**Kick-off: hand-lever lubrication pump with its own oil tank**

Makers of small mills and lathes need a simple way to oil slideways and screws. The operator works a lever once or twice a shift, and one line feeds a set of restrictors. We plan 10,000 pumps a year at a middle price: cost matters, but a leaking pump costs us the customer.

**Performance**
- 5 to 7 cc delivered per full stroke.
- 12 bar at the outlet; no damage at 18 bar.
- At most 150 N at the grip, with one hand.
- After the stroke the lever returns and the pump refills by itself. The line stays full between strokes.
- One filling lasts four working weeks: 20 shifts, two strokes each.

**Use**
- Refilled in place from a can. Dirt in the oil must not reach the line.
- Oil level visible from the front without opening anything.
- Mineral oils ISO VG 32 to 220, 5 to 40 °C, coolant splash and chips.
- No place where moving parts can catch a finger.

**Fitting**
- Hangs on a vertical face by four M6 screws on an 85 mm square.
- The line leaves left or right, as the fitter decides at the machine. Side ports are M10 x 1, to suit the plugs in use.
- The line is 4 mm tube with a DIN 3862 double-cone sleeve and a DIN 3871 M8 x 1 nut.
- Everything, including the lever's full swing, stays within 120 mm wide, 220 mm high and 250 mm out from the wall.
- At most 1.2 kg dry.

**Making**
We machine, assemble and test in house. Outside suppliers cover castings in all common metals, forgings, sheet metal, welding, extrusions, powder metal, plastics and rubber, springs and tube work, heat treatment, plating, painting and catalogue parts.

## Design

## What the stroke and the hand must do

I aim at 6 cc, the middle of the delivery band, and size for 14.7 bar, about a fifth above the 12 bar asked. Each pump will be tested at 22 bar.

A 25 mm bore has 491 mm², so the oil pushes back with 491 × 1.47 = 722 N. A stroke of 12.2 mm sweeps 6.0 cc. The second load case is a careless 150 N pull against a stop. Near the end of the stroke that puts 150 × 142 / 12 = 1,775 N on the plunger.

## Fitting it in the space

The tank hangs filler up, with the cylinder in its closed lower end and the lever below and in front.

| Choice | Taken | Weighed against | Why the other loses |
|---|---|---|---|
| Bore and stroke | 25 x 12.2 mm | 16 x 30 mm, also 6 cc | for the same swing the nose arm grows to 15 × 30 / 12.2 = 37 mm, which puts the pivot about 32 mm in front of the bore's axis, outside the 60 mm head cover |
| Lever | bent 63.5°, lying up along the tank | straight, same reach | its end finishes 118 mm below the tank: 137 + 118 = 255 mm high |
| Tank metal | aluminium | zinc | the side walls alone are 84 cm³, so zinc adds 0.33 kg and the pump passes 1.3 kg |
| Tank build | cylinder cast in | folded steel with a separate cylinder | welded seams, and more joints under pressure |
| Outlet valve | in the elbow | one in each side port | twice the valves, though only one port is used |

At rest the grip leaves about 40 mm for the fingers in front of the window frame.

## From lever to plunger

The lever turns a steel cam block on an 8 mm pin. Its round nose, centred 15 mm from the pivot, presses on the plunger's tail. Over a swing of 49° the nose centre stays within 2 mm of the plunger's axis, so side load is small.

The grip's middle is 142 mm from the pivot, a ratio of 9.5. The peak pull along the grip's arc, without friction, is (722 + 106) × 14.9 / 142 = 87 N. With friction I estimate 110 N, to be tested.

At the block's mouth, a 150 N pull bends the 9.5 mm rod with 17 N m, or 17,000 / 85 = 200 MPa, which plain C45 carries. The two spring pins that hold the rod run along its neutral axis, so their holes cost about 5% of its stiffness. Where it passes the head cover, the block narrows to a neck 5 mm wide and 16 mm deep. The same pull bends it with 20 N m, or 20,000 / 213 = 94 MPa.

A return spring inside the plunger gives 79 N at rest and 152 N at full stroke. The plunger stops on a shoulder in the bore; at rest the block lies on a pad of the pump head.

## Getting air out and keeping the line full

The cross drillings to both side ports meet the chamber near its top, so most air leaves with the oil. Each valve is a 5 mm ball on a 3.5 mm reamed edge. The inlet ball opens downward, so without its spring it would hang off its seat. The springs open at about 0.2 bar.

The ribs that carry the ports part the tank's bottom into two sumps. Each sump gets its own suction pipe and strainer, so both empty together. Air enters under the cap's skirt, through a flute in the neck's thread and a notch in its rim.

## Materials and processes at 10,000 a year

| Pieces | Material | Process | What it asks of the shape |
|---|---|---|---|
| Tank body | A380 | die cast with four slides, machined, painted | 1° draft, cored ribs, 2.8 mm walls |
| Top cover, pump head | A380 | die cast; neck threaded, slot milled, pivot holes reamed | draft, even walls |
| Head cover | DC01 | drawn, pierced, plated | 4 mm radii, slot cut after drawing |
| Plunger | C45 | turned, tail hardened, ground | lead-in chamfers |
| Pivot pin | 16MnCr5 | turned, case hardened, ground | plain cylinder with two grooves |
| Cam block | 16MnCr5 | milled from flat bar, case hardened | outline of lines and arcs, neck milled from both sides |
| Lever rod | C45 | thread rolled, bent, drilled, plated | bend radius 20 mm |
| Grip | bakelite | compression moulded | taper, unscrewing thread pin |
| Outlet elbow | brass CW617N | hot forged, machined | 3° draft, round edges |
| Inlet valve body, valve seat, ball stop, retainer | brass C360 | turned from bar | stock hexagon, round and square |
| Suction pipes | brass C260 | bent | radius of two diameters |
| Filler cap, strainer frame | PP | injection moulded | unscrewing core; mesh as insert |
| Lens, bezel | copolyester, ABS | injection moulded | even walls |
| Gaskets; labels | NBR; PET | steel-rule die | webs of at least 1.8 mm |
| Return spring, valve springs | spring steel, stainless 304 | coiled | closed ends |

Bought: screws, E-clips, spring pins, balls, O-ring, copper washers, port plug, banjo bolt and eye, tube nut and sleeve, mesh cup and suction strainers.

## Order of assembly

1. Solder the suction line; build the inlet valve. Fit both through the tank's open top.
2. Fit return spring, plunger and pump head from below, then cam block, pin and clips.
3. Slide the head cover on from below, its open slot over the block's neck, and fit its screw.
4. Fit window, labels and top cover.
5. Screw in the elbow, already holding its valve, with sealant. Its taper thread leaves a turn for aiming the outlet. Add sleeve and tube nut, and plug the other port.
6. Push in the rod, pin it, screw on the grip. Add strainer and cap.

## Check against the brief

| Target | Verdict |
|---|---|
| 5 to 7 cc | To be tested: 6.0 cc swept, but up to 0.8 cc of air can stay under the inlet ball and in the port ends, leaving at least 5.2 cc |
| 12 bar; 18 bar without damage | To be tested. At 22 bar the 3 mm cylinder wall sees 2.2 × 12.5 / 3 = 9 MPa |
| 150 N | 110 N estimated at 14.7 bar; to be tested |
| Returns and refills itself | To be tested with cold VG 220. Normal resistance is an estimated 36 N, but a full vacuum in the chamber raises it to 76 N against the spring's 79 N. If the lever sticks, the spring must be stronger, within the 150 N at the grip |
| Line stays full | Outlet ball holds it; to be tested |
| Four weeks a filling | Met: 240 cc needed, about 310 cc held with 10 mm of air, of which roughly 20 cc stay out of the strainers' reach |
| Level visible | Missed near full and near empty: the window shows only 31 to 74 mm above the tank's lower end, and the lever crosses the straight view. A longer window beside the lever, in a slimmer frame, must reach from the strainers to the full level, 115 − 10 = 105 mm; the tank's die changes with it, and the rating plate moves to the tank's side. Where the slim frame takes its screws, so that the long gasket is pressed evenly, has to be worked out |
| Refill in place, dirt kept out | Refill met: top filler, about 25 mm wide inside the strainer. Dirt missed: the 100-mesh strainer stops grains above about 0.15 mm, but finer ones pass, and dust can come in through the air notch, which opens beside the mesh. A filter matched to the restrictors' narrowest passage, which I need from you, must sit between outlet valve and line; with cold VG 220 the two may lose 14.7 − 12 = 2.7 bar together, to be tested |
| Oils, temperature, splash, chips | Chips missed: they can enter the head cover's slot, and a shield that keeps them off the plunger is still to be designed. The rest is to be tested |
| M6 square, M10 x 1 ports, 4 mm tube, left or right | Met: four 6.5 mm holes on an 85 mm square, an M10 x 1 port on each side, and an M8 x 1 outlet for the 4 mm tube's nut and sleeve; moving the elbow to the other side needs fresh sealant |
| 120 x 220 x 250 mm | Met: 107 x 190 x 217 mm, lever swing included |
| 1.2 kg dry | Met by estimate: about 1.0 kg |
| No finger trap | Missed below the tank's front edge: the returning block closes the gap there from about 25 mm to 7 mm, and a finger is thicker. A guard must keep fingers out of that gap and let the block move; its shape is still open. At the slot, to be tested: a block 16 mm wide all along would need an 18 mm slot, which opens up to 16 mm beside it, enough for a fingertip. With the 5 mm neck the slot is 6.5 mm wide, against the 12 mm of a test finger, and the block's shoulders pass less than 6 mm outside the cover. Both must be tried with a test finger |
| Middle price | Not costed; suppliers' quotes for 10,000 a year, and the price you have in mind, must settle it before release |

There is no relief valve. A 150 N pull near the end of the stroke could reach (1,775 − 152) / 491 = 3.3 N/mm², or 33 bar, without friction. That is above the test pressure, so one must lead from the chamber back to the tank, opening above 14.7 bar and holding the pressure below 18 bar. It is blanked off for the 22 bar test, and afterwards every pump must show that it opens. Its place, seat and spring have to be worked out. Whether it holds 18 bar with cold VG 220 and a hard pull is to be tested.

Trade-offs I accept:
- A second line needs a second elbow with its own valve.
- Changing the O-ring means removing head cover, pivot, lever and pump head.
- The 48 mm grip takes only part of the hand.
- The castings are not resin sealed, so every pump needs its pressure test.

The relief valve, the finger guard, the chip shield, the longer window and the line filter are not in the model that follows. The relief valve and the guard hold up its release because someone could be hurt, the other three because your brief asks for them.

design.py (build123d, millimetres) builds the pieces and their assembly, and ends with product, the parts list, where each made piece names the folder of its shop programs. Its other words: bodies: what moves as one, the first standing still; joins: how the copies of a body hold; joints: a tree, each at 0 in the pose drawn; holds_by: the pair that keeps a setting, or hand, or load; flexible: thin and springy; stops: copies that meet at the end of a range; followers: pushed along until they touch; springs: their two ends; order: each copy with the way it comes from, and how far; show: about six seconds of the product at work; stands: false if it is held, hung or bolted down; mounted: what a wall, door or bench holds; comes_out: pulls right out; yearly: how many are made in a year; spec: the ratings, loads, sizes and flows of such a product; fills: oil, gas, sand, potting or vacuum in a vessel, not drawn; tolerances: datums, sizes and fits that matter, by piece. Part 1 of 2:

FILE: design.py
from math import asin, cos, degrees, radians, sin, sqrt, tan

from build123d import *

# Pieces on the pump's axis have Z along it and Y toward the window; Z = 0 is the tank's closed end.

# Tank body
AXIS_H = 37
BODY_L, MOUTH, WALL, FLOOR = 115, 70, 2.8, 3.5
TAPER, SIDE_DRAFT, DRAFT = 1, 0.6, 2
FRONT_R, BACK_R, END_R, BLEND = 3, 5, 2, 1.2
FOOT_PITCH, FOOT_FROM_END, FOOT_W, FOOT_H = 85, 18, 15, 7
FOOT_HOLE, FOOT_CBORE, FOOT_CBORE_H = 6.5, 11, 3.5  # for M6 socket screws
PORT_AT, PORT_Y, PORT_FACE, PORT_BOSS_D, PORT_DEPTH = 32, -2, 34.5, 15, 13
PORT_D, PORT_PITCH, PORT_THREAD_L = 10, 1, 10  # M10 x 1, faced for a DIN 7603 ring
CROSS_D, PASSAGE_D = 4, 3
BORE, BORE_END, BORE_LEAD = 25, 29, 1
POCKET_D, POCKET_END = 20, 34.5  # the spring's seat, level with the cross drillings so that air leaves by them
BARREL_D, CROWN_END, RIB_W = 31, 38, 17  # the ribs carry the ports, and part the tank's bottom into two sumps
INLET_BOSS_D, INLET_TOP, INLET_FLOOR, INLET_THREAD_L = 17, 47.5, 37.5, 8.5
RELIEF_AT, RELIEF_L, RELIEF_W, RELIEF_END = 22.5, 12, 11, 23.5  # the port ribs are cored from below
PAD_H, SPIGOT_D, SPIGOT_H = 0.5, 32, 3  # seat of the pump head
HEAD_PCD, HEAD_SCREW_ANGLES, HEAD_BOSS_D, HEAD_BOSS_END = 47.5, (36, 144, 232, 308), 9, 14.5
M5_CORE, M5_DEPTH, M5_THREAD_L = 4.2, 12, 10.5
M3_CORE, M3_CLEAR, M3_DEPTH, M3_THREAD_L = 2.5, 3.4, 8.5, 7
M25_CORE, M25_CLEAR, M25_DEPTH, M25_THREAD_L = 2.05, 2.9, 6.6, 5.6
DRILL_TIP = 118

# Level window; widths are across the oval, which is WINDOW_RUN longer than wide
WINDOW_AT, WINDOW_RUN, WINDOW_W = 52.5, 33, 10
WINDOW_SCREWS_X, WINDOW_SCREWS_Y = 27, 25
WINDOW_RIB_W, WINDOW_RIB_H = 7.5, 9  # keeps the screw holes blind
BEZEL_W, BEZEL_H, BEZEL_WALL, BEZEL_CBORE, BEZEL_CBORE_H = 32, 5.5, 2.2, 5.4, 2.3
LENS_W, LENS_H, LENS_FLANGE_W, LENS_T, LENS_PLAY = 15, 4.5, 18.6, 1.5, 0.5
WINDOW_GASKET_T, WINDOW_GASKET_SET, WINDOW_RECESS = 3, 2.3, 1.2  # 40 Shore A, half sunk in the wall
PLATE_L, PLATE_W, PLATE_T, PLATE_R, PLATE_AT = 40, 17.5, 0.3, 2, 11
LABEL_L, LABEL_W, LABEL_T, LABEL_AT = 36, 21, 0.1, (12, 33)

# Top cover, filler cap and filler strainer
COVER_T, COVER_LIP, COVER_R = 4.5, 1, 1
GASKET_T, GASKET_SET, GASKET_R = 2, 1.6, 2  # 40 Shore A, from the cover's lip to the rim's inner edge
GASKET_GROOVE_W, GASKET_FENCE = 2.7, 1.5  # the groove and its inner wall
COVER_SCREWS, COVER_CSK, CORNER_LAND = 60.5, 6.8, 1.8
NECK_D, NECK_PITCH, NECK_H, NECK_WALL, NECK_THREAD_L = 48, 1.5, 10, 3.5, 7  # M48 x 1.5
CAP_D, CAP_GAP, CAP_SKIRT_H, CAP_H, CAP_WALL, CAP_STEP = 53, 1, 11.3, 16.5, 2.2, 1.5
CAP_RIBS, CAP_RIB_D, CAP_RIB_H = 32, 2.2, 9
CAP_SEAT_D, CAP_LEAD = 40, 3
VENT_W, VENT_H, VENT_FLUTE_D = 2, 2, 2.6  # air comes in under the cap's skirt
CAP_GASKET_D, CAP_GASKET_HOLE, CAP_GASKET_T, CAP_GASKET_SET = 47, 31, 1.5, 1.3  # 40 Shore A
BASKET_FLANGE_D, BASKET_FLANGE_T, BASKET_L, BASKET_PLAY = 36, 1.5, 45, 0.4
BASKET_TOP_D, BASKET_END_D, BASKET_WALL, BASKET_RING_H, BASKET_RIB_W, MESH_T = 26, 23, 1.5, 3.5, 3, 0.3

# Plunger and return spring
PLUNGER_D, PLUNGER_L, TAIL_D, TAIL_L, TAIL_R = 24.96, 31.5, 12, 12, 1
PLUNGER_POCKET_D, PLUNGER_POCKET_L, PLUNGER_LEAD = 18, 17.5, 0.5
O_RING_ID, O_RING_CORD, GROOVE_D, GROOVE_W, GROOVE_AT = 20.8, 2.4, 21, 3.2, 4  # JIS B 2401 P21 and its groove
SPRING_D, SPRING_WIRE, SPRING_COILS, SPRING_FREE = 17.4, 2, 7.5, 48.5  # 79 N at rest, 152 N at full stroke

# Pump head and pivot
HEAD_D, HEAD_T, HEAD_DRAFT, HEAD_HOLE, RECESS_PLAY = 57.3, 7, 3, 5.5, 0.2
CHEEKS_W, CHEEK_R, CHEEK_HEEL, CHEEK_DRAFT, SLOT_W, SLOT_FLOOR = 28, 8, 8, 1.5, 16.2, 8.5
OPENING_W, OPENING_Y = 18, (-10, 20.5)
STOP_W, STOP_Y = 13, (23.5, 26.5)
PIVOT_AT, PIVOT_RISE, PIVOT_HOLE, PIVOT_D, PIVOT_L = 19.5, 13, 8, 7.96, 34
CLIP_GROOVE_D, CLIP_GROOVE_W, CLIP_D, CLIP_T = 6, 0.8, 12, 0.7  # DIN 6799 6

# Head cover
CUP_D, CUP_T, CUP_L, CUP_SIDE_L, CUP_END_D, CUP_R = 60, 1.21, 38.5, 27, 33, 4  # 18 gauge sheet
CUP_GAP, CUP_FLARE_L, CUP_FLARE = 0.5, 1.5, 25
CUP_SLOT_W, CUP_SLOT_Z, CUP_SLOT_R = 6.5, (-2, 35.5), 1.5  # open at the rim, to slide over the cam block's neck
POST_AT, POST_D = 11.5, 6.5  # the cover is screwed from below onto a post of the pump head

# Cam block, lever rod and grip
BLOCK, BLOCK_TOP, REST = 16, 39, 12.5
BLOCK_NECK_W, BLOCK_NECK_Z, BLOCK_NECK_R = 5, (11, 20), 1.5  # passes the head cover, whose slot stays too tight for a finger
NOSE_ARM, NOTCH_R, NOTCH_ANGLE = 15, 8, 34
SOCKET_D, SOCKET_L, SOCKET_CSK = 9.6, 16, 11  # reamed; the rod stands on its floor
SPRING_PIN_D, SPRING_PIN_L, SPRING_PINS_DOWN = 3, 16, (5.5, 11.5)  # ISO 8752
ROD_D = 3 / 8 * IN
ROD_SHANK, ROD_BEND, ROD_BEND_R, ROD_ARM = 18.5, 63.5, 20, 98
ROD_THREAD_D, ROD_THREAD_PITCH, ROD_THREAD_L = 10, 1.5, 24  # M10
GRIP_L, GRIP_STEP_AT, GRIP_END_D, GRIP_STEP_D, GRIP_NECK_D, GRIP_MOUTH_D = 48, 24, 22.5, 21.5, 20, 15
GRIP_END_R, GRIP_RECESS_D, GRIP_RECESS_L = 1.5, 11.6, 3
GRIP_SEAT, GRIP_HOLE_D, GRIP_HOLE_L = 25, 6, 41  # the grip is tightened onto the rod's end

# Valves
BALL_D, SEAT_D, VALVE_BORE, VALVE_CORE, VALVE_LIFT = 5, 3.5, 6, 5.8, 1.5
VALVE_ROOM = 10.5  # from the spring's foot to the seat's edge
STEM_D, BALL_STOP_HEAD_D, BALL_STOP_HEAD_T = 3, 4.4, 1
RETAINER_W, RETAINER_T, RETAINER_GRIP = 4.5, 3, 0.03  # a square head: its corners grip the bore, and the oil passes its flats
VALVE_SPRING_D, VALVE_SPRING_WIRE, VALVE_SPRING_COILS, VALVE_SPRING_FREE = 3.9, 0.3, 8, 7.8
INLET_HEX, INLET_HEX_H, STUD_L, THREAD_RELIEF = 5 / 8 * IN, 17.5, 8, 2  # for a 16 mm socket
SEAT_BAND, SEAT_LEAD, SEAT_CONE_D, SEAT_FLANGE_D, SEAT_FLANGE_T, SEAT_GRIP = 4, 0.8, 5, 8, 1, 0.02

# Suction line, one leg to each sump
BANJO_D, BANJO_PITCH, BANJO_L, BANJO_HEX, BANJO_HEX_H, BANJO_BORE = 8, 1, 17, 12, 5, 4  # DIN 7643 M8 x 1
BANJO_HOLE_L, BANJO_THREAD_L, BANJO_RING_D, BANJO_CROSS_D = 10, 8.5, 12, 2.5
EYE_D, EYE_H, EYE_GROOVE_D, EYE_GROOVE_W, EYE_NECK_D, EYE_L = 14, 8, 10, 5, 7, 20  # DIN 7642
PIPE_D, PIPE_WALL, PIPE_START, PIPE_R, PIPE_REACH, PIPE_END, SOLDER_GAP = 5, 0.5, 5.5, 10, 23, 14, 0.05
THIMBLE_D, THIMBLE_L, THIMBLE_COLLAR = 10, 14, 5

# Outlet elbow, tube nut, sleeve and port plug
STUB_L, STUB_THREAD_L, STUB_IN, STUB_GAUGE, STUB_TAPER = 9.5, 8, 6.5, 5.5, 1 / 16  # M10 x 1 taper: it binds at the gauge length, with a turn left to aim it
STUB_BORE, ELBOW_BACK = 6.1, 3  # the seat slides through the stub and grips in the collar
COLLAR_D, COLLAR_L = 12, 5.5
ELBOW_L, ELBOW_W, ELBOW_T, ELBOW_HEEL_R, FORGE_DRAFT, FORGE_R = 22.5, 14, 13, 5, 3, 1.5
NUT_D, NUT_PITCH, NUT_HEX, NUT_HEX_H, NUT_SHANK, NUT_HOLE_L, NUT_THREAD_L = 8, 1, 8, 4, 8, 9, 7.5  # DIN 3871 M8 x 1
TUBE_HOLE, TUBE_STOP = 4.1, 12  # for 4 mm tube
SLEEVE_D, SLEEVE_L, SLEEVE_END_D, SLEEVE_CONE = 6, 5.5, 4.6, 30  # DIN 3862
PLUG_HEAD_D, PLUG_HEAD_H, PLUG_L, PLUG_KEY, RING_PLAY, RING_T = 14, 3, 8, 5, 0.2, 1  # DIN 908 M10 x 1 on a DIN 7603 ring


def slope(angle):
    return tan(radians(angle))


def polar(r, angle):
    return r * cos(radians(angle)), r * sin(radians(angle))


# Sizes that follow from those above
PARTING_Y = BACK_R - MOUTH / 2
FEET = [(side * FOOT_PITCH / 2, -FOOT_FROM_END - k * FOOT_PITCH) for side in (-1, 1) for k in (0, 1)]
HEAD_SCREWS = [polar(HEAD_PCD / 2, angle) for angle in HEAD_SCREW_ANGLES]
PORTS = [Pos(side * PORT_FACE, PORT_Y, -PORT_AT) * Rot(0, side * 90, 0) for side in (-1, 1)]
CORNER_SCREWS = [(x * COVER_SCREWS / 2, y * COVER_SCREWS / 2) for x in (-1, 1) for y in (-1, 1)]
WINDOW_SCREWS = [(x * WINDOW_SCREWS_X / 2, y * WINDOW_SCREWS_Y / 2) for x in (-1, 1) for y in (-1, 1)]
FRONT = Plane((0, MOUTH / 2 - BODY_L * slope(TAPER), 0), x_dir=(0, -slope(TAPER), 1), z_dir=(0, 1, slope(TAPER)))
SIDE = Plane((-MOUTH / 2, PARTING_Y, -BODY_L), x_dir=(slope(TAPER), 0, 1), z_dir=(-1, slope(SIDE_DRAFT), slope(TAPER)))
WINDOW = FRONT.location * Pos(-WINDOW_AT, 0)
CUP_SCREW = Pos(POST_AT, 0, CUP_L)
POST_H = CUP_L - CUP_T
TAIL_AT = PIVOT_AT + NOSE_ARM * sin(radians(REST)) - BLOCK / 2
PLUNGER_AT = TAIL_AT - PLUNGER_L
STROKE = BORE_END + PLUNGER_AT  # 12.2 mm: 6 cc a stroke
SWING = REST + degrees(asin(STROKE / NOSE_ARM - sin(radians(REST))))
SPRING_L = POCKET_END + PLUNGER_AT + PLUNGER_POCKET_L
BALL_OFF_SEAT = sqrt(BALL_D**2 - SEAT_D**2) / 2
STEM_L = VALVE_ROOM - BALL_OFF_SEAT - BALL_D / 2 - VALVE_LIFT
VALVE_SPRING_L = VALVE_ROOM - BALL_OFF_SEAT - sqrt(BALL_D**2 - (VALVE_SPRING_D - 2 * VALVE_SPRING_WIRE) ** 2) / 2
SEAT_SLOPE = slope(90 - DRILL_TIP / 2)
INLET_AT = INLET_TOP + RING_T
INLET_BORE_L = RETAINER_T + VALVE_ROOM - (VALVE_CORE - SEAT_D) / 2 * SEAT_SLOPE
EYE_AT = INLET_AT + INLET_HEX_H + RING_T + EYE_H / 2
PIPE_RUN, PIPE_DROP = PIPE_REACH - PIPE_R - PIPE_START, EYE_AT - PIPE_END
ELBOW_AXIS = STUB_L + COLLAR_L + ELBOW_W / 2
ELBOW_FACE = ELBOW_L - ELBOW_W / 2
ELBOW_FLOOR = ELBOW_AXIS + ELBOW_W / 2 - ELBOW_BACK
SEAT_L = ELBOW_FLOOR - BALL_STOP_HEAD_T - VALVE_ROOM + (SEAT_CONE_D - SEAT_D) / 2 * SEAT_SLOPE
SLEEVE_BAND = SLEEVE_L - (SLEEVE_D - SLEEVE_END_D) / slope(SLEEVE_CONE)
CONE_L = (SLEEVE_D - TUBE_HOLE) / 2 / slope(SLEEVE_CONE)
LENS_AT = WINDOW_GASKET_SET - WINDOW_RECESS
NECK_LEAD = 0.7 * NECK_PITCH
CAP_SEAT = NECK_H - CAP_GAP + CAP_GASKET_SET
BASKET_D = BASKET_TOP_D + 2 * BASKET_WALL
UP = (Align.CENTER, Align.CENTER, Align.MIN)
DOWN = (Align.CENTER, Align.CENTER, Align.MAX)


def profile(corners, plane=Plane.XZ):
    """A face through corners (u, v) or (u, v, corner radius)."""
    with BuildSketch() as sketch:
        with BuildLine():
            Polyline([c[:2] for c in corners], close=True)
        make_face()
        for c in corners:
            if len(c) == 3 and c[2]:
                fillet(sketch.vertices().sort_by_distance(c[:2])[0], c[2])
    face = sketch.face()
    return plane.from_local_coords(face if face.normal_at().Z > 0 else -face)


def drilled(d, depth, thread_d=0, thread_l=0, tip=DRILL_TIP):
    """A blind hole down from z = 0, with its thread at the major diameter."""
    mouth = [(thread_d / 2, 0), (thread_d / 2, -thread_l), (d / 2, -thread_l)] if thread_d else [(d / 2, 0)]
    with BuildPart() as hole:
        revolve(profile([(0, 0), *mouth, (d / 2, -depth), (0, -depth - d / 2 * slope(90 - tip / 2))]), Axis.Z)
    return hole.part


def oval(width):
    with BuildSketch() as sketch:
        SlotCenterToCenter(WINDOW_RUN, width)
    return sketch.face()


def outline(inset=0, back_r=0, front_r=0):
    """The tank's section at its mouth; the sides lean in from the parting line."""
    half = MOUTH / 2 - inset
    back, front = (half - (y - PARTING_Y) * slope(SIDE_DRAFT) for y in (-half, half))
    return profile([(-back, -half, back_r), (back, -half, back_r), (front, half, front_r), (-front, half, front_r)], Plane.XY)


def inner_outline(inset, corner_r=0):
    """The section further in, which passes inside the cover's screws."""
    with BuildSketch() as sketch:
        add(outline(inset))
        across = COVER_SCREWS * sqrt(2) - 2 * (CORNER_LAND + inset)
        Rectangle(across, across, rotation=45, mode=Mode.INTERSECT)
        if corner_r:
            fillet(sketch.vertices(), corner_r)
    return sketch.face()


def tank_room():
    """The oil space, round the barrel and its ribs and bosses."""
    floor = Plane((0, 0, -FLOOR), x_dir=(-1, 0, 0), z_dir=(0, 0, -1))
    with BuildPart() as room:
        extrude(inner_outline(WALL, 4).moved(Pos(0, 0, -BODY_L)), BODY_L - FLOOR, taper=TAPER)
        barrel, boss = BARREL_D / 2, INLET_BOSS_D / 2
        revolve(profile([(0, 0), (barrel + CROWN_END * slope(TAPER), 0), (barrel, -CROWN_END, 2), (boss + 0.3, -CROWN_END),
                         (boss, -INLET_TOP), (0, -INLET_TOP)]), Axis.Z, mode=Mode.SUBTRACT)
        rib, rib_top = RIB_W / 2, -PORT_AT - RIB_W / 2
        root = rib + PORT_AT * slope(TAPER)
        extrude(profile([(-root, 0), (root, 0), (rib, rib_top, rib - 1), (-rib, rib_top, rib - 1)], Plane.YZ.shift_origin((0, PORT_Y, 0))), MOUTH / 2, both=True, mode=Mode.SUBTRACT)
        with BuildSketch(floor):
            with Locations(HEAD_SCREWS):
                Circle(HEAD_BOSS_D / 2)
        extrude(amount=HEAD_BOSS_END - FLOOR, taper=DRAFT, mode=Mode.SUBTRACT)
        with BuildSketch(floor):
            with Locations((0, FRONT.origin.Y)), GridLocations(WINDOW_SCREWS_Y, 0, 2, 1):
                SlotOverall(2 * WINDOW_RIB_H, WINDOW_RIB_W, rotation=90)
        extrude(amount=WINDOW_AT + WINDOW_SCREWS_X / 2, taper=TAPER, mode=Mode.SUBTRACT)
        fillet(room.edges() - room.edges().group_by(Axis.Z)[0], BLEND)
    return room.part


def tank_casting():
    with BuildPart() as body:
        extrude(outline(back_r=BACK_R).moved(Pos(0, 0, -BODY_L)), BODY_L, taper=TAPER)
        fillet([e for e in body.edges() if e.length > MOUTH + 1 and e.center().Y > 0], FRONT_R)
        fillet(body.edges().group_by(Axis.Z)[-1], END_R)
        feet = Plane.XZ.offset(-PARTING_Y)
        with BuildSketch(feet):
            for x, z in FEET:
                with Locations((x - (FOOT_W / 2 if x > 0 else -FOOT_W / 2), z)):
                    SlotCenterToCenter(FOOT_W, FOOT_W)
            Rectangle(MOUTH - 2 * BACK_R - 2, 2 * BODY_L, mode=Mode.SUBTRACT)
        extrude(amount=FOOT_H, taper=DRAFT)
        with Locations(feet), Locations(FEET):
            Cone(FOOT_CBORE / 2, FOOT_CBORE / 2 - 0.2, FOOT_CBORE_H, align=UP, mode=Mode.SUBTRACT)
            Cone(FOOT_HOLE / 2 + 0.4, FOOT_HOLE / 2, FOOT_H, align=UP, mode=Mode.SUBTRACT)
        with Locations(PORTS):
            Cone(PORT_BOSS_D / 2 + WALL * slope(30), PORT_BOSS_D / 2, WALL, align=DOWN)
        Cylinder(CUP_D / 2, PAD_H, align=UP)
        Cylinder(SPIGOT_D / 2, PAD_H + SPIGOT_H, align=UP)
        add(tank_room(), mode=Mode.SUBTRACT)
        with BuildSketch(Plane.XY.offset(PAD_H)):
            with Locations((-RELIEF_AT, PORT_Y), (RELIEF_AT, PORT_Y)):
                RectangleRounded(RELIEF_L, RELIEF_W, 2)
        extrude(amount=-RELIEF_END - PAD_H, taper=DRAFT, mode=Mode.SUBTRACT)
        pocket_end = POCKET_D / 2 - (POCKET_END - BORE_END) * slope(3)
        revolve(profile([(0, 0), (POCKET_D / 2, 0), (POCKET_D / 2, -BORE_END), (pocket_end, -POCKET_END, 0.8), (0, -POCKET_END)]), Axis.Z, mode=Mode.SUBTRACT)
        extrude(oval(WINDOW_W).moved(WINDOW), -WALL - 0.5, taper=4, mode=Mode.SUBTRACT)
        extrude(oval(LENS_FLANGE_W + 2 * LENS_PLAY).moved(WINDOW), -WINDOW_RECESS, taper=10, mode=Mode.SUBTRACT)
    return body.part


def make_tank_body():
    top = PAD_H + SPIGOT_H
    with BuildPart() as body:
        add(tank_casting())
        lead = BORE / 2 + BORE_LEAD * slope(30)
        revolve(profile([(0, top), (lead, top), (BORE / 2, top - BORE_LEAD), (BORE / 2, -BORE_END), (0, -BORE_END)]), Axis.Z, mode=Mode.SUBTRACT)
        with Locations(Plane.XY.offset(PAD_H)), Locations(HEAD_SCREWS):
            add(drilled(M5_CORE, M5_DEPTH, 5, M5_THREAD_L), mode=Mode.SUBTRACT)
        with Locations(Pos(0, 0, -BODY_L) * Rot(0, 180, 0)), Locations(CORNER_SCREWS):
            add(drilled(M3_CORE, M3_DEPTH, 3, M3_THREAD_L), mode=Mode.SUBTRACT)
        with Locations(WINDOW), Locations(WINDOW_SCREWS):
            add(drilled(M25_CORE, M25_DEPTH, 2.5, M25_THREAD_L), mode=Mode.SUBTRACT)
        with Locations(Pos(0, 0, -INLET_TOP) * Rot(0, 180, 0)):
            add(drilled(PORT_D - PORT_PITCH, INLET_TOP - INLET_FLOOR, PORT_D, INLET_THREAD_L, tip=180), mode=Mode.SUBTRACT)
            Cylinder(CROSS_D / 2, INLET_TOP - BORE_END, align=DOWN, mode=Mode.SUBTRACT)
        with Locations(PORTS):
            add(drilled(PORT_D - PORT_PITCH, PORT_DEPTH, PORT_D, PORT_THREAD_L), mode=Mode.SUBTRACT)
            Cylinder(CROSS_D / 2, PORT_FACE, align=DOWN, mode=Mode.SUBTRACT)
    return body.part


def vent():
    """A notch across the neck's rim, under strainer and gasket, and a flute down its thread."""
    with BuildPart() as way:
        with Locations((0, NECK_D / 2, COVER_T)):
            Cone(VENT_FLUTE_D / 2, VENT_FLUTE_D / 2 + NECK_H * slope(DRAFT), NECK_H, align=UP)
        with Locations((0, (NECK_D + BASKET_D) / 4, COVER_T + NECK_H)):
            Box(VENT_W, (NECK_D - BASKET_D) / 2, VENT_H, align=DOWN)
    return way.part


def make_top_cover():
    top, inside, hole = COVER_T + NECK_H, NECK_D / 2 - NECK_WALL, BASKET_D / 2 + BASKET_PLAY
    seat, seat_r = top - BASKET_FLANGE_T, BASKET_FLANGE_D / 2 + BASKET_PLAY
    with BuildPart() as cover:
        extrude(outline(0, BACK_R, FRONT_R), COVER_T, taper=DRAFT)
        fillet(cover.edges().group_by(Axis.Z)[-1], COVER_R)
        with BuildSketch():  # the gasket's groove, and the hollow inside its fence
            add(inner_outline(COVER_LIP, GASKET_R))
            add(inner_outline(COVER_LIP + GASKET_GROOVE_W, GASKET_R), mode=Mode.SUBTRACT)
            add(inner_outline(COVER_LIP + GASKET_GROOVE_W + GASKET_FENCE, GASKET_R))
        extrude(amount=GASKET_SET, mode=Mode.SUBTRACT)
        with Locations((0, 0, COVER_T)):
            Cylinder(NECK_D / 2, NECK_H, align=UP)
        chamfer(cover.edges().group_by(Axis.Z)[-1], NECK_LEAD)
        revolve(profile([(0, 0), (inside + 0.3, 0), (inside - 0.4, seat - 2, BLEND), (hole + 0.2, seat - 2), (hole, seat), (seat_r, seat),
                         (seat_r + 0.2, top), (0, top)]), Axis.Z, mode=Mode.SUBTRACT)
        add(vent(), mode=Mode.SUBTRACT)
        with Locations(Plane.XY.offset(COVER_T)), Locations(CORNER_SCREWS):
            CounterSinkHole(M3_CLEAR / 2, COVER_CSK / 2, counter_sink_angle=90)
    return cover.part


def make_cover_gasket():
    with BuildPart() as gasket:
        with BuildSketch():
            add(inner_outline(COVER_LIP, GASKET_R))
            add(inner_outline(WALL, GASKET_R), mode=Mode.SUBTRACT)
        extrude(amount=GASKET_T)
    return gasket.part


def cap_room():
    """The hollow of the filler cap."""
    r, crown, edge = NECK_D / 2, (0, CAP_H - CAP_WALL), (CAP_SEAT_D / 2 - 0.3, CAP_SEAT + 1.4)
    with BuildPart() as room:
        with BuildSketch(Plane.XZ):
            with BuildLine():
                Polyline(crown, (0, 0), (r + 0.5, 0), (r + 0.2, CAP_LEAD), (r, CAP_LEAD), (r, CAP_SEAT), (CAP_SEAT_D / 2, CAP_SEAT), edge)
                TangentArc(crown, edge, tangent=(1, 0))
            make_face()
        revolve(axis=Axis.Z)
    return room.part


def make_filler_cap():
    shoulder = CAP_D / 2 - CAP_SKIRT_H * slope(TAPER)
    dome_edge = (shoulder - CAP_STEP - 0.2, CAP_SKIRT_H + 0.8)
    with BuildPart() as cap:
        with BuildSketch(Plane.XZ) as section:
            with BuildLine():
                Polyline((0, CAP_H), (0, 0), (CAP_D / 2, 0), (shoulder, CAP_SKIRT_H), (shoulder - CAP_STEP, CAP_SKIRT_H), dome_edge)
                TangentArc((0, CAP_H), dome_edge, tangent=(1, 0))
            make_face()
            fillet(section.vertices().sort_by_distance((shoulder, CAP_SKIRT_H))[0], 1)
        revolve(axis=Axis.Z)
        with BuildPart(mode=Mode.PRIVATE) as rib:
            revolve(profile([(0, 0), (CAP_RIB_D / 2, 0), (CAP_RIB_D / 2 - 0.2, CAP_RIB_H, 0.8), (0, CAP_RIB_H)]), Axis.Z)
        with PolarLocations(CAP_D / 2 - 0.2, CAP_RIBS):
            add(rib.part)
        add(cap_room(), mode=Mode.SUBTRACT)
    return cap.part


def make_ring(outer, inner, length):
    with BuildPart() as ring:
        with BuildSketch():
            Circle(outer / 2)
            Circle(inner / 2, mode=Mode.SUBTRACT)
        extrude(amount=length)
    return ring.part


def make_cap_gasket():
    return make_ring(CAP_GASKET_D, CAP_GASKET_HOLE, CAP_GASKET_T)


def basket_r(z):
    return (BASKET_TOP_D + (BASKET_TOP_D - BASKET_END_D) * z / BASKET_L) / 2


def make_strainer_mesh():
    top, end = basket_r(0), basket_r(-BASKET_L)
    with BuildPart() as mesh:
        revolve(profile([(top, 0), (end, -BASKET_L), (0, -BASKET_L), (0, MESH_T - BASKET_L), (end - MESH_T, MESH_T - BASKET_L), (top - MESH_T, 0)]), Axis.Z)
    return mesh.part


def make_strainer_frame():
    top, end = basket_r(0), basket_r(-BASKET_L)
    with BuildPart() as frame:
        revolve(profile([(top - MESH_T, 0), (top, 0), (end, -BASKET_L), (end + BASKET_WALL, 0.2 - BASKET_L), (top + BASKET_WALL, 0), (BASKET_FLANGE_D / 2, 0.25),
                         (BASKET_FLANGE_D / 2, BASKET_FLANGE_T), (top - MESH_T + 0.1, BASKET_FLANGE_T)]), Axis.Z)
        with BuildPart(mode=Mode.SUBTRACT):  # four windows between the ribs
            revolve(profile([(end, BASKET_RING_H - BASKET_L), (2 * end, BASKET_RING_H - BASKET_L - 1.5), (2 * end, 1 - BASKET_RING_H), (end, -BASKET_RING_H)]), Axis.Z)
            with PolarLocations(0, 2, angular_range=180):
                Box(2 * BASKET_D, BASKET_RIB_W, BASKET_L, align=DOWN, mode=Mode.SUBTRACT)
    return frame.part


def make_window_gasket():
    with BuildPart() as gasket:
        with BuildSketch():
            add(oval(LENS_FLANGE_W))
            add(oval(LENS_W - 2 * LENS_T), mode=Mode.SUBTRACT)
        extrude(amount=WINDOW_GASKET_T)
    return gasket.part


def make_window_lens():
    with BuildPart() as lens:
        extrude(oval(LENS_W), LENS_H, taper=DRAFT)
        fillet(lens.edges().group_by(Axis.Z)[-1], 2.5)
        extrude(oval(LENS_FLANGE_W), LENS_T, taper=DRAFT)
        extrude(oval(LENS_W - 2 * LENS_T), LENS_H - LENS_T, taper=DRAFT, mode=Mode.SUBTRACT)
        fillet([e for e in lens.edges() if abs(e.center().Z - LENS_H + LENS_T) < 0.01], 1)
    return lens.part


def make_bezel():
    recess = LENS_FLANGE_W + 2 * LENS_PLAY
    with BuildPart() as bezel:
        extrude(oval(BEZEL_W), BEZEL_H, taper=TAPER)
        extrude(oval(LENS_W + 2 * LENS_PLAY).moved(Pos(0, 0, BEZEL_H)), -BEZEL_H, taper=3, mode=Mode.SUBTRACT)
        fillet(bezel.edges().group_by(Axis.Z)[-1], 0.5)
        extrude(oval(recess), LENS_AT + LENS_T, taper=DRAFT, mode=Mode.SUBTRACT)
        with BuildSketch():  # cored from below between the screws
            add(oval(BEZEL_W - 2 * BEZEL_WALL))
            add(oval(recess + 2 * BEZEL_WALL), mode=Mode.SUBTRACT)
            with Locations(WINDOW_SCREWS):
                Rectangle(BEZEL_CBORE + BEZEL_WALL + 1, BEZEL_W / 4, mode=Mode.SUBTRACT)
        extrude(amount=BEZEL_H - BEZEL_WALL, taper=TAPER, mode=Mode.SUBTRACT)
        with Locations(Plane.XY.offset(BEZEL_H)), Locations(WINDOW_SCREWS):
            CounterBoreHole(M25_CLEAR / 2, BEZEL_CBORE / 2, BEZEL_CBORE_H)
    return bezel.part


def make_rating_plate():
    with BuildPart() as plate:
        with BuildSketch():
            RectangleRounded(PLATE_W, PLATE_L, PLATE_R)
        extrude(amount=PLATE_T)
    return plate.part


def make_inspection_label():
    with BuildPart() as label:
        with BuildSketch():
            Ellipse(LABEL_W / 2, LABEL_L / 2)
        extrude(amount=LABEL_T)
    return label.part


def make_plunger():
    r, body, c = PLUNGER_D / 2, PLUNGER_L - TAIL_L, PLUNGER_LEAD
    with BuildPart() as plunger:
        revolve(profile([(0, 0), (r - c, 0), (r, 3 * c), (r, body - c), (r - c, body), (TAIL_D / 2, body, TAIL_R), (TAIL_D / 2, PLUNGER_L - c),
                         (TAIL_D / 2 - c, PLUNGER_L), (0, PLUNGER_L)]), Axis.Z)
        with Locations((0, 0, GROOVE_AT)):
            add(make_ring(BORE + 1, GROOVE_D, GROOVE_W), mode=Mode.SUBTRACT)
        Cylinder(PLUNGER_POCKET_D / 2, PLUNGER_POCKET_L, align=UP, mode=Mode.SUBTRACT)
    return plunger.part


def make_return_spring():
    return make_ring(SPRING_D, SPRING_D - 2 * SPRING_WIRE, SPRING_L)


def make_valve_spring():
    return make_ring(VALVE_SPRING_D, VALVE_SPRING_D - 2 * VALVE_SPRING_WIRE, VALVE_SPRING_L)


def valve_stem():
    """Carries the valve spring and ends the ball's lift."""
    with BuildPart() as stem:
        Cylinder(STEM_D / 2, STEM_L, align=UP)
        chamfer(stem.edges().sort_by(Axis.Z)[-1], 0.3)
    return stem.part


def make_ball_stop():
    with BuildPart() as stop:
        Cylinder(BALL_STOP_HEAD_D / 2, BALL_STOP_HEAD_T, align=DOWN)
        add(valve_stem())
    return stop.part


def make_valve_retainer():
    """Pressed in flush, it shuts ball and spring in the inlet valve."""
    r = (VALVE_BORE + RETAINER_GRIP) / 2
    with BuildPart() as retainer:
        revolve(profile([(0, 0), (r - 0.2, 0), (r, -0.5), (r, -RETAINER_T), (0, -RETAINER_T)]), Axis.Z)
        Box(RETAINER_W, RETAINER_W, RETAINER_T, align=DOWN, mode=Mode.INTERSECT)
        add(valve_stem())
    return retainer.part


def head_opening():
    """The way for plunger tail and cam nose through the flange."""
    with BuildPart() as opening:
        with BuildSketch():
            with Locations((0, sum(OPENING_Y) / 2)):
                RectangleRounded(OPENING_W, OPENING_Y[1] - OPENING_Y[0], 2)
        extrude(amount=SLOT_FLOOR, taper=HEAD_DRAFT)
    return opening.part


def head_casting():
    pivot = PIVOT_AT - PAD_H
    top, front = pivot + CHEEK_R, PIVOT_RISE + CHEEK_R
    flank = [(y, pivot - BLOCK / 2 / cos(radians(REST)) - (y - PIVOT_RISE) * slope(REST)) for y in STOP_Y]
    with BuildPart() as head:
        extrude(profile([(-CHEEK_HEEL, HEAD_T), (front + 1, HEAD_T), (front, top, CHEEK_R - 1), (PIVOT_RISE - CHEEK_R + 2, top, CHEEK_R - 1)], Plane.YZ), CHEEKS_W, both=True)
        with BuildSketch(Plane.XY.offset(HEAD_T)):
            Rectangle(CHEEKS_W, HEAD_D)
        extrude(amount=top, taper=CHEEK_DRAFT, mode=Mode.INTERSECT)
        with BuildSketch(Plane.XY.offset(top)):
            Rectangle(SLOT_W - 0.6, 2 * HEAD_D)
        extrude(amount=HEAD_T - top, taper=CHEEK_DRAFT, mode=Mode.SUBTRACT)
        with Locations((POST_AT, 0, POST_H)):
            Cone(POST_D / 2 + POST_H * slope(CHEEK_DRAFT), POST_D / 2, POST_H, align=DOWN)
        Cone(HEAD_D / 2, HEAD_D / 2 - HEAD_T * slope(HEAD_DRAFT), HEAD_T, align=UP)
        fillet(head.faces().filter_by(Plane.XY).sort_by(SortBy.AREA)[-2].inner_wires().edges(), 0.8)
        extrude(profile([(STOP_Y[0] - 0.2, HEAD_T), (STOP_Y[1] + 0.2, HEAD_T), flank[1], flank[0]], Plane.YZ), STOP_W / 2, both=True)  # the lever's rest
        add(head_opening(), mode=Mode.SUBTRACT)
        Cone(SPIGOT_D / 2 + RECESS_PLAY + 0.1, SPIGOT_D / 2 + RECESS_PLAY - 0.1, SPIGOT_H + RECESS_PLAY, align=UP, mode=Mode.SUBTRACT)
        with Locations(HEAD_SCREWS):
            Cone(HEAD_HOLE / 2 + 0.4, HEAD_HOLE / 2, HEAD_T, align=UP, mode=Mode.SUBTRACT)
    return head.part


def make_pump_head():
    with BuildPart() as head:
        add(head_casting())
        with Locations((0, 0, SLOT_FLOOR)):
            Box(SLOT_W, HEAD_D, CUP_L, align=UP, mode=Mode.SUBTRACT)
        with Locations((0, PIVOT_RISE, PIVOT_AT - PAD_H)):
            Cylinder(PIVOT_HOLE / 2, CHEEKS_W, rotation=(0, 90, 0), mode=Mode.SUBTRACT)
        with Locations((POST_AT, 0, POST_H)):
            add(drilled(M3_CORE, M3_DEPTH, 3, M3_THREAD_L), mode=Mode.SUBTRACT)
    return head.part


def make_pivot_pin():
    with BuildPart() as pin:
        Cylinder(PIVOT_D / 2, PIVOT_L)
        chamfer(pin.edges().filter_by(GeomType.CIRCLE), 0.5)
        with Locations((0, 0, CHEEKS_W / 2), (0, 0, -CHEEKS_W / 2 - CLIP_GROOVE_W)):
            add(make_ring(PIVOT_HOLE + 1, CLIP_GROOVE_D, CLIP_GROOVE_W), mode=Mode.SUBTRACT)
    return pin.part


def cup_form(inset, rim=CUP_GAP):
    """The solid within the head cover's outer skin (0) or inner skin (CUP_T)."""
    with BuildPart() as form:
        with BuildSketch(Plane.XZ):
            add(profile([(-CUP_D, -CUP_D), (CUP_D / 2 + (CUP_D + CUP_FLARE_L) * slope(CUP_FLARE), -CUP_D), (CUP_D / 2, CUP_FLARE_L, CUP_R),
                         (CUP_D / 2, CUP_SIDE_L, CUP_R), (CUP_END_D / 2, CUP_L, CUP_R), (-CUP_D, CUP_L)], Plane.XY))
            if inset:
                offset(amount=-inset)
            with Locations((0, rim)):
                Rectangle(CUP_D, CUP_D, align=Align.MIN, mode=Mode.INTERSECT)
        revolve(axis=Axis.Z)
    return form.part


CUP_SLOT = [(x * CUP_SLOT_W / 2, CUP_SLOT_Z[k], CUP_SLOT_R) for x, k in ((-1, 0), (1, 0), (1, 1), (-1, 1))]


def make_head_cover():
    with BuildPart() as cup:
        add(cup_form(0))
        add(cup_form(CUP_T), mode=Mode.SUBTRACT)
        extrude(profile(CUP_SLOT), -CUP_D, mode=Mode.SUBTRACT)
        with Locations(CUP_SCREW):
            Cylinder(M3_CLEAR / 2, 4 * CUP_T, mode=Mode.SUBTRACT)
    return cup.part


NOTCH = (-polar(BLOCK / 2 + NOTCH_R, NOTCH_ANGLE)[0], polar(BLOCK / 2 + NOTCH_R, NOTCH_ANGLE)[1] - NOSE_ARM)


def make_cam_block():
    half = BLOCK / 2
    nose_end = (-polar(half, NOTCH_ANGLE)[0], polar(half, NOTCH_ANGLE)[1] - NOSE_ARM)
    notch_end = (-half, NOTCH[1] + sqrt(NOTCH_R**2 - (NOTCH[0] + half) ** 2))
    with BuildPart() as block:
        with BuildSketch(Plane.XZ):
            with BuildLine():
                Polyline(notch_end, (-half, BLOCK_TOP), (half, BLOCK_TOP), (half, -NOSE_ARM))
                nose = TangentArc((half, -NOSE_ARM), nose_end, tangent=(0, -1))
                TangentArc(nose_end, notch_end, tangent=nose % 1)  # clears the plunger's tail
            make_face()
        extrude(amount=half, both=True)
        for side in (-1, 1):
            neck = [(side * BLOCK_NECK_W / 2, z, BLOCK_NECK_R) for z in BLOCK_NECK_Z]
            extrude(profile([*neck, (side * BLOCK, BLOCK_NECK_Z[1]), (side * BLOCK, BLOCK_NECK_Z[0])], Plane.YZ), BLOCK, both=True, mode=Mode.SUBTRACT)
        Cylinder(PIVOT_HOLE / 2, BLOCK, rotation=(90, 0, 0), mode=Mode.SUBTRACT)
        with Locations((0, 0, BLOCK_TOP)):
            Cylinder(SOCKET_D / 2, SOCKET_L, align=DOWN, mode=Mode.SUBTRACT)
            Cone(0, SOCKET_CSK / 2, SOCKET_CSK / 2, align=DOWN, mode=Mode.SUBTRACT)
        with Locations([(0, 0, BLOCK_TOP - down) for down in SPRING_PINS_DOWN]):
            Cylinder(SPRING_PIN_D / 2, BLOCK, rotation=(90, 0, 0), mode=Mode.SUBTRACT)
    return block.part


ROD_TIP = Pos(-ROD_BEND_R, 0, ROD_SHANK) * Rot(0, -ROD_BEND, 0) * Pos(ROD_BEND_R, 0, ROD_ARM)


def make_lever_rod():
    with BuildPart() as rod:
        with BuildLine(Plane.XZ):
            shank = Line((0, 0), (0, ROD_SHANK))
            bend = CenterArc((-ROD_BEND_R, ROD_SHANK), ROD_BEND_R, 0, ROD_BEND)
            PolarLine(bend @ 1, ROD_ARM, 90 + ROD_BEND)
        with BuildSketch():
            Circle(ROD_D / 2)
        sweep()
        with Locations(ROD_TIP):
            Cylinder(ROD_THREAD_D / 2, ROD_THREAD_L, align=DOWN)
        with Locations([(0, 0, SOCKET_L - down) for down in SPRING_PINS_DOWN]):
            Cylinder(SPRING_PIN_D / 2, ROD_THREAD_D, rotation=(90, 0, 0), mode=Mode.SUBTRACT)
    return rod.part


def make_grip():
    hole = ROD_THREAD_D / 2
    with BuildPart() as grip:
        revolve(profile([(GRIP_RECESS_D / 2, 0), (GRIP_MOUTH_D / 2, 0, 0.8), (GRIP_NECK_D / 2, GRIP_STEP_AT), (GRIP_STEP_D / 2, GRIP_STEP_AT, 0.4),
                         (GRIP_END_D / 2, GRIP_L, GRIP_END_R), (0, GRIP_L), (0, GRIP_HOLE_L), (GRIP_HOLE_D / 2 - 0.3, GRIP_HOLE_L, 1), (GRIP_HOLE_D / 2, GRIP_SEAT),
                         (hole, GRIP_SEAT), (hole, GRIP_RECESS_L), (GRIP_RECESS_D / 2 - 0.2, GRIP_RECESS_L)]), Axis.Z)
    return grip.part


def hex_screw(af, head, d, length, neck=(0, THREAD_RELIEF)):
    """A turned hexagon on z = 0 with a fine-pitch stud below it, relieved between the two depths of neck."""
    corner = af / sqrt(3)
    with BuildPart() as screw:
        with BuildSketch():
            RegularPolygon(af / 2, 6, major_radius=False)
        extrude(amount=head)
        revolve(profile([(af / 2 - 0.3, head), (corner + 0.1, head), (corner + 0.1, head - (corner - af / 2 + 0.4) * slope(30))]), Axis.Z, mode=Mode.SUBTRACT)
        revolve(profile([(0, 0), (d / 2, 0), (d / 2, 0.6 - length), (d / 2 - 0.6, -length), (0, -length)]), Axis.Z)
        with Locations((0, 0, -neck[1])):
            add(make_ring(d + 1, d - 1.4, neck[1] - neck[0]), mode=Mode.SUBTRACT)
    return screw.part


def make_inlet_valve_body():
    """The ball seats on the edge of a reamed hole, in the drill's cone."""
    with BuildPart() as body:
        add(hex_screw(INLET_HEX, INLET_HEX_H, PORT_D, STUD_L))
        with Locations(Pos(0, 0, -STUD_L) * Rot(180, 0, 0)):
            add(drilled(VALVE_CORE, INLET_BORE_L, VALVE_BORE, INLET_BORE_L - 0.6), mode=Mode.SUBTRACT)
        with Locations((0, 0, INLET_HEX_H)):
            add(drilled(BANJO_D - BANJO_PITCH, BANJO_HOLE_L, BANJO_D, BANJO_THREAD_L, tip=180), mode=Mode.SUBTRACT)
        Cylinder(SEAT_D / 2, INLET_HEX_H, align=UP, mode=Mode.SUBTRACT)
    return body.part


def make_suction_pipe():
    """The origin is the middle of the banjo eye."""
    with BuildPart() as pipe:
        with BuildLine(Plane.XZ):
            Line((PIPE_START, 0), (PIPE_START + PIPE_RUN, 0))
            CenterArc((PIPE_REACH - PIPE_R, -PIPE_R), PIPE_R, 90, -90)
            Line((PIPE_REACH, -PIPE_R), (PIPE_REACH, -PIPE_DROP))
        with BuildSketch(Plane.YZ.offset(PIPE_START)):
            Circle(PIPE_D / 2)
            Circle(PIPE_D / 2 - PIPE_WALL, mode=Mode.SUBTRACT)
        sweep()
    return pipe.part


def make_suction_strainer():
    r = THIMBLE_D / 2
    with BuildPart() as thimble:
        Cylinder(r, THIMBLE_COLLAR, align=UP)
        Cylinder(r, THIMBLE_L - THIMBLE_COLLAR, align=DOWN)
        Cylinder(PIPE_D / 2 + SOLDER_GAP, THIMBLE_COLLAR, align=UP, mode=Mode.SUBTRACT)
        Cylinder(PIPE_D / 2 - PIPE_WALL, THIMBLE_COLLAR, mode=Mode.SUBTRACT)
        with Locations((0, 0, -1)):
            Cylinder(r - 0.5, THIMBLE_L - THIMBLE_COLLAR - 1.5, align=DOWN, mode=Mode.SUBTRACT)
            with PolarLocations(r, 8):
                Box(2, 2, THIMBLE_L - THIMBLE_COLLAR - 2.5, align=DOWN, mode=Mode.SUBTRACT)
    return thimble.part


def elbow_forging(stock=0):
    """Parted at Y = 0; stock stands on the outlet's face."""
    z0, z1, x1 = ELBOW_AXIS - ELBOW_W / 2, ELBOW_AXIS + ELBOW_W / 2, ELBOW_FACE + stock
    with BuildPart() as half:
        extrude(profile([(-ELBOW_W / 2, z0, 2), (x1, z0, 2), (x1, z1, 2), (-ELBOW_W / 2, z1, ELBOW_HEEL_R)], Plane.XY), ELBOW_T / 2, taper=FORGE_DRAFT)
        fillet(half.edges().group_by(Axis.Z)[-1], FORGE_R)
    with BuildPart() as forging:
        add(half.part, rotation=(90, 0, 0))
        mirror(about=Plane.XZ)
        with Locations((0, 0, STUB_L)):
            Cylinder(COLLAR_D / 2, ELBOW_AXIS - STUB_L, align=UP)
    return forging.part


OUTLET = Pos(ELBOW_FACE, 0, ELBOW_AXIS) * Rot(0, 90, 0)


def stub_d(z):
    return PORT_D + (z - STUB_GAUGE) * STUB_TAPER


def make_outlet_elbow():
    with BuildPart() as elbow:
        add(elbow_forging(1))
        split(bisect_by=Plane(OUTLET), keep=Keep.BOTTOM)
        revolve(profile([(0, 0), (stub_d(0) / 2 - 0.6, 0), (stub_d(0.6) / 2, 0.6), (stub_d(STUB_L) / 2, STUB_L), (0, STUB_L)]), Axis.Z)
        Cylinder(VALVE_CORE / 2, ELBOW_FLOOR, align=UP, mode=Mode.SUBTRACT)
        Cylinder(VALVE_BORE / 2, ELBOW_FLOOR - BALL_STOP_HEAD_T, align=UP, mode=Mode.SUBTRACT)
        Cylinder(STUB_BORE / 2, STUB_L, align=UP, mode=Mode.SUBTRACT)
        with Locations(OUTLET):
            add(drilled(NUT_D - NUT_PITCH, NUT_HOLE_L, NUT_D, NUT_THREAD_L, tip=180), mode=Mode.SUBTRACT)
            add(drilled(SLEEVE_D, NUT_HOLE_L, tip=2 * SLEEVE_CONE), mode=Mode.SUBTRACT)
            add(drilled(TUBE_HOLE, TUBE_STOP), mode=Mode.SUBTRACT)
            add(drilled(PASSAGE_D, ELBOW_FACE), mode=Mode.SUBTRACT)
    return elbow.part


def make_valve_seat():
    """Its band grips in the elbow's collar, clear of the thread; the ball seats on a reamed edge, sunk in a cone."""
    r, core, band = (VALVE_BORE + SEAT_GRIP) / 2, VALVE_CORE / 2, SEAT_L - SEAT_LEAD
    with BuildPart() as seat:
        revolve(profile([(0, -SEAT_FLANGE_T), (SEAT_FLANGE_D / 2, -SEAT_FLANGE_T), (SEAT_FLANGE_D / 2, 0), (core, 0), (core, band - SEAT_BAND - SEAT_LEAD),
                         (r, band - SEAT_BAND), (r, band), (core, SEAT_L), (SEAT_CONE_D / 2, SEAT_L), (0, SEAT_L - SEAT_CONE_D / 2 * SEAT_SLOPE)]), Axis.Z)
        Hole(SEAT_D / 2)
    return seat.part


# Standard parts
def make_sleeve():
    cone = (SLEEVE_L - SLEEVE_BAND) / 2
    with BuildPart() as sleeve:
        revolve(profile([(TUBE_HOLE / 2, -cone), (SLEEVE_END_D / 2, -cone), (SLEEVE_D / 2, 0), (SLEEVE_D / 2, SLEEVE_BAND),
                         (SLEEVE_END_D / 2, SLEEVE_BAND + cone), (TUBE_HOLE / 2, SLEEVE_BAND + cone)]), Axis.Z)
    return sleeve.part


def make_tube_nut():
    with BuildPart() as nut:
        add(hex_screw(NUT_HEX, NUT_HEX_H, NUT_D, NUT_SHANK))
        Cylinder(TUBE_HOLE / 2, 2 * NUT_SHANK, mode=Mode.SUBTRACT)
        with Locations((0, 0, -NUT_SHANK)):
            Cone(SLEEVE_D / 2, TUBE_HOLE / 2, CONE_L, align=UP, mode=Mode.SUBTRACT)
    return nut.part


def make_banjo_bolt():
    middle = RING_T + EYE_H / 2
    with BuildPart() as bolt:
        add(hex_screw(BANJO_HEX, BANJO_HEX_H, BANJO_D, BANJO_L, (middle - EYE_GROOVE_W / 2, middle + EYE_GROOVE_W / 2)))
        with Locations((0, 0, -middle)):
            Cylinder(BANJO_CROSS_D / 2, BANJO_D, rotation=(0, 90, 0), mode=Mode.SUBTRACT)
        with Locations((0, 0, EYE_GROOVE_W / 2 - middle)):
            Cylinder(BANJO_BORE / 2, BANJO_L, align=DOWN, mode=Mode.SUBTRACT)
    return bolt.part


def make_banjo_eye():
    with BuildPart() as eye:
        Cylinder(EYE_D / 2, EYE_H)
        Cylinder(EYE_NECK_D / 2, EYE_L, rotation=(0, 90, 0))
        Hole(BANJO_D / 2 + 0.1)
        Cylinder(EYE_GROOVE_D / 2, EYE_GROOVE_W, mode=Mode.SUBTRACT)
        Cylinder(PIPE_D / 2 - PIPE_WALL, EYE_L, rotation=(0, 90, 0), mode=Mode.SUBTRACT)
        with PolarLocations(PIPE_START, 2):
            Cylinder(PIPE_D / 2 + SOLDER_GAP, EYE_L, rotation=(0, 90, 0), align=UP, mode=Mode.SUBTRACT)
    return eye.part


def make_socket_screw(d, length, head_d, head_h, key, socket):
    with BuildPart() as screw:
        Cylinder(head_d / 2, head_h, align=UP)
        chamfer(screw.edges().group_by(Axis.Z)[-1], 0.5)
        Cylinder(d / 2, length, align=DOWN)
        with BuildSketch(Plane.XY.offset(head_h)):
            RegularPolygon(key / 2, 6, major_radius=False)
        extrude(amount=-socket, mode=Mode.SUBTRACT)
    return screw.part


def make_pan_screw(d, length, head_d, head_h):
    with BuildPart() as screw:
        Cylinder(head_d / 2, head_h, align=UP)
        fillet(screw.edges().group_by(Axis.Z)[-1], head_h / 2)
        Cylinder(d / 2, length, align=DOWN)
        with Locations((0, 0, head_h)), PolarLocations(0, 2, angular_range=180):
            Box(d, d / 4, d / 2, align=DOWN, mode=Mode.SUBTRACT)
    return screw.part

def make_countersunk_screw(d=3, length=10, head_d=6.7, key=2):
    with BuildPart() as screw:
        Cone(d / 2, head_d / 2, (head_d - d) / 2, align=DOWN)
        Cylinder(d / 2, length, align=DOWN)
        with BuildSketch():
            RegularPolygon(key / 2, 6, major_radius=False)
        extrude(amount=-1.3, mode=Mode.SUBTRACT)
    return screw.part


def make_spring_pin():
    with BuildPart() as pin:
        Cylinder(SPRING_PIN_D / 2, SPRING_PIN_L)
        chamfer(pin.edges().filter_by(GeomType.CIRCLE), 0.3)
        Cylinder(SPRING_PIN_D / 2 - 0.6, SPRING_PIN_L, mode=Mode.SUBTRACT)
        Box(0.36, SPRING_PIN_D, SPRING_PIN_L, align=(Align.CENTER, Align.MAX, Align.CENTER), mode=Mode.SUBTRACT)
    return pin.part


def make_e_clip():
    with BuildPart() as clip:
        add(make_ring(CLIP_D, CLIP_GROOVE_D, CLIP_T))
        Box(CLIP_D, 5.3, CLIP_T, align=(Align.MIN, Align.CENTER, Align.MIN), mode=Mode.SUBTRACT)
    return clip.part


def make_o_ring():
    with BuildPart() as ring:
        Torus((O_RING_ID + O_RING_CORD) / 2, O_RING_CORD / 2)
    return ring.part


def make_ball():
    with BuildPart() as ball:
        Sphere(BALL_D / 2)
    return ball.part


# Where the pieces sit
PUMP = Plane.YZ.location * Pos(0, AXIS_H)
FILLER = PUMP * Rot(0, 180, 0)  # Z toward the filler
COVER = FILLER * Pos(0, 0, BODY_L)
NECK = COVER * Pos(0, 0, COVER_T + NECK_H)
BASKET = NECK * Pos(0, 0, -BASKET_FLANGE_T)
HEAD = PUMP * Pos(0, 0, PAD_H)
PIVOT = Pos(PIVOT_AT, 0, AXIS_H + PIVOT_RISE)
LEVER = PIVOT * Rot(0, -REST, 0)
ROD = LEVER * Pos(0, 0, BLOCK_TOP - SOCKET_L)
GRIP = ROD * ROD_TIP * Pos(0, 0, -GRIP_SEAT)
EYE = FILLER * Pos(0, 0, EYE_AT) * Rot(0, 0, -90)
PIPES = [EYE * Rot(0, 0, turn) for turn in (0, 180)]
PLUG = Pos(-PORT_AT, -PORT_FACE, AXIS_H + PORT_Y) * Rot(90, 0, 0)
ELBOW = Plane((-PORT_AT, PORT_FACE - STUB_IN, AXIS_H + PORT_Y), x_dir=(-1, 0, 0), z_dir=(0, 1, 0)).location
SLEEVE = ELBOW * OUTLET * Pos(0, 0, -NUT_HOLE_L)
VALVES = [FILLER * Pos(0, 0, INLET_AT - STUD_L + RETAINER_T),
          ELBOW * Pos(0, 0, ELBOW_FLOOR - BALL_STOP_HEAD_T) * Rot(180, 0, 0)]  # inlet and outlet, Z from the spring's foot to the seat
INLET_BALL, OUTLET_BALL = (valve * Pos(0, 0, VALVE_ROOM - BALL_OFF_SEAT) for valve in VALVES)

if __name__ == "__main__":
    ball, valve_spring, suction_pipe, suction_strainer = make_ball(), make_valve_spring(), make_suction_pipe(), make_suction_strainer()
    sealing_ring, banjo_ring = make_ring(PLUG_HEAD_D, PORT_D + RING_PLAY, RING_T), make_ring(BANJO_RING_D, BANJO_D + RING_PLAY, RING_T)
    head_screw, cover_screw = make_socket_screw(5, 16, 8.5, 5, 4, 2.75), make_countersunk_screw()
    bezel_screw, spring_pin, e_clip = make_pan_screw(2.5, 8, 5, 2.1), make_spring_pin(), make_e_clip()
    assembly = Compound(children=[
        PUMP * make_tank_body(),  # Tank body-1
        COVER * make_cover_gasket(),  # Cover gasket-1
        COVER * make_top_cover(),  # Top cover-1
        *[COVER * Pos(x, y, COVER_T - 0.05) * cover_screw for x, y in CORNER_SCREWS],  # Cover screw
        BASKET * make_strainer_frame(),  # Strainer frame-1
        BASKET * make_strainer_mesh(),  # Strainer mesh-1
        NECK * make_cap_gasket(),  # Cap gasket-1
        COVER * Pos(0, 0, COVER_T + CAP_GAP) * make_filler_cap(),  # Filler cap-1
        PUMP * WINDOW * Pos(0, 0, -WINDOW_RECESS) * make_window_gasket(),  # Window gasket-1
        PUMP * WINDOW * Pos(0, 0, LENS_AT) * make_window_lens(),  # Window lens-1
        PUMP * WINDOW * make_bezel(),  # Bezel-1
        *[PUMP * WINDOW * Pos(x, y, BEZEL_H - BEZEL_CBORE_H) * bezel_screw for x, y in WINDOW_SCREWS],  # Bezel screw
        PUMP * FRONT.location * Pos(-PLATE_AT, 0) * make_rating_plate(),  # Rating plate-1
        PUMP * SIDE.location * Pos(*LABEL_AT) * make_inspection_label(),  # Inspection label-1
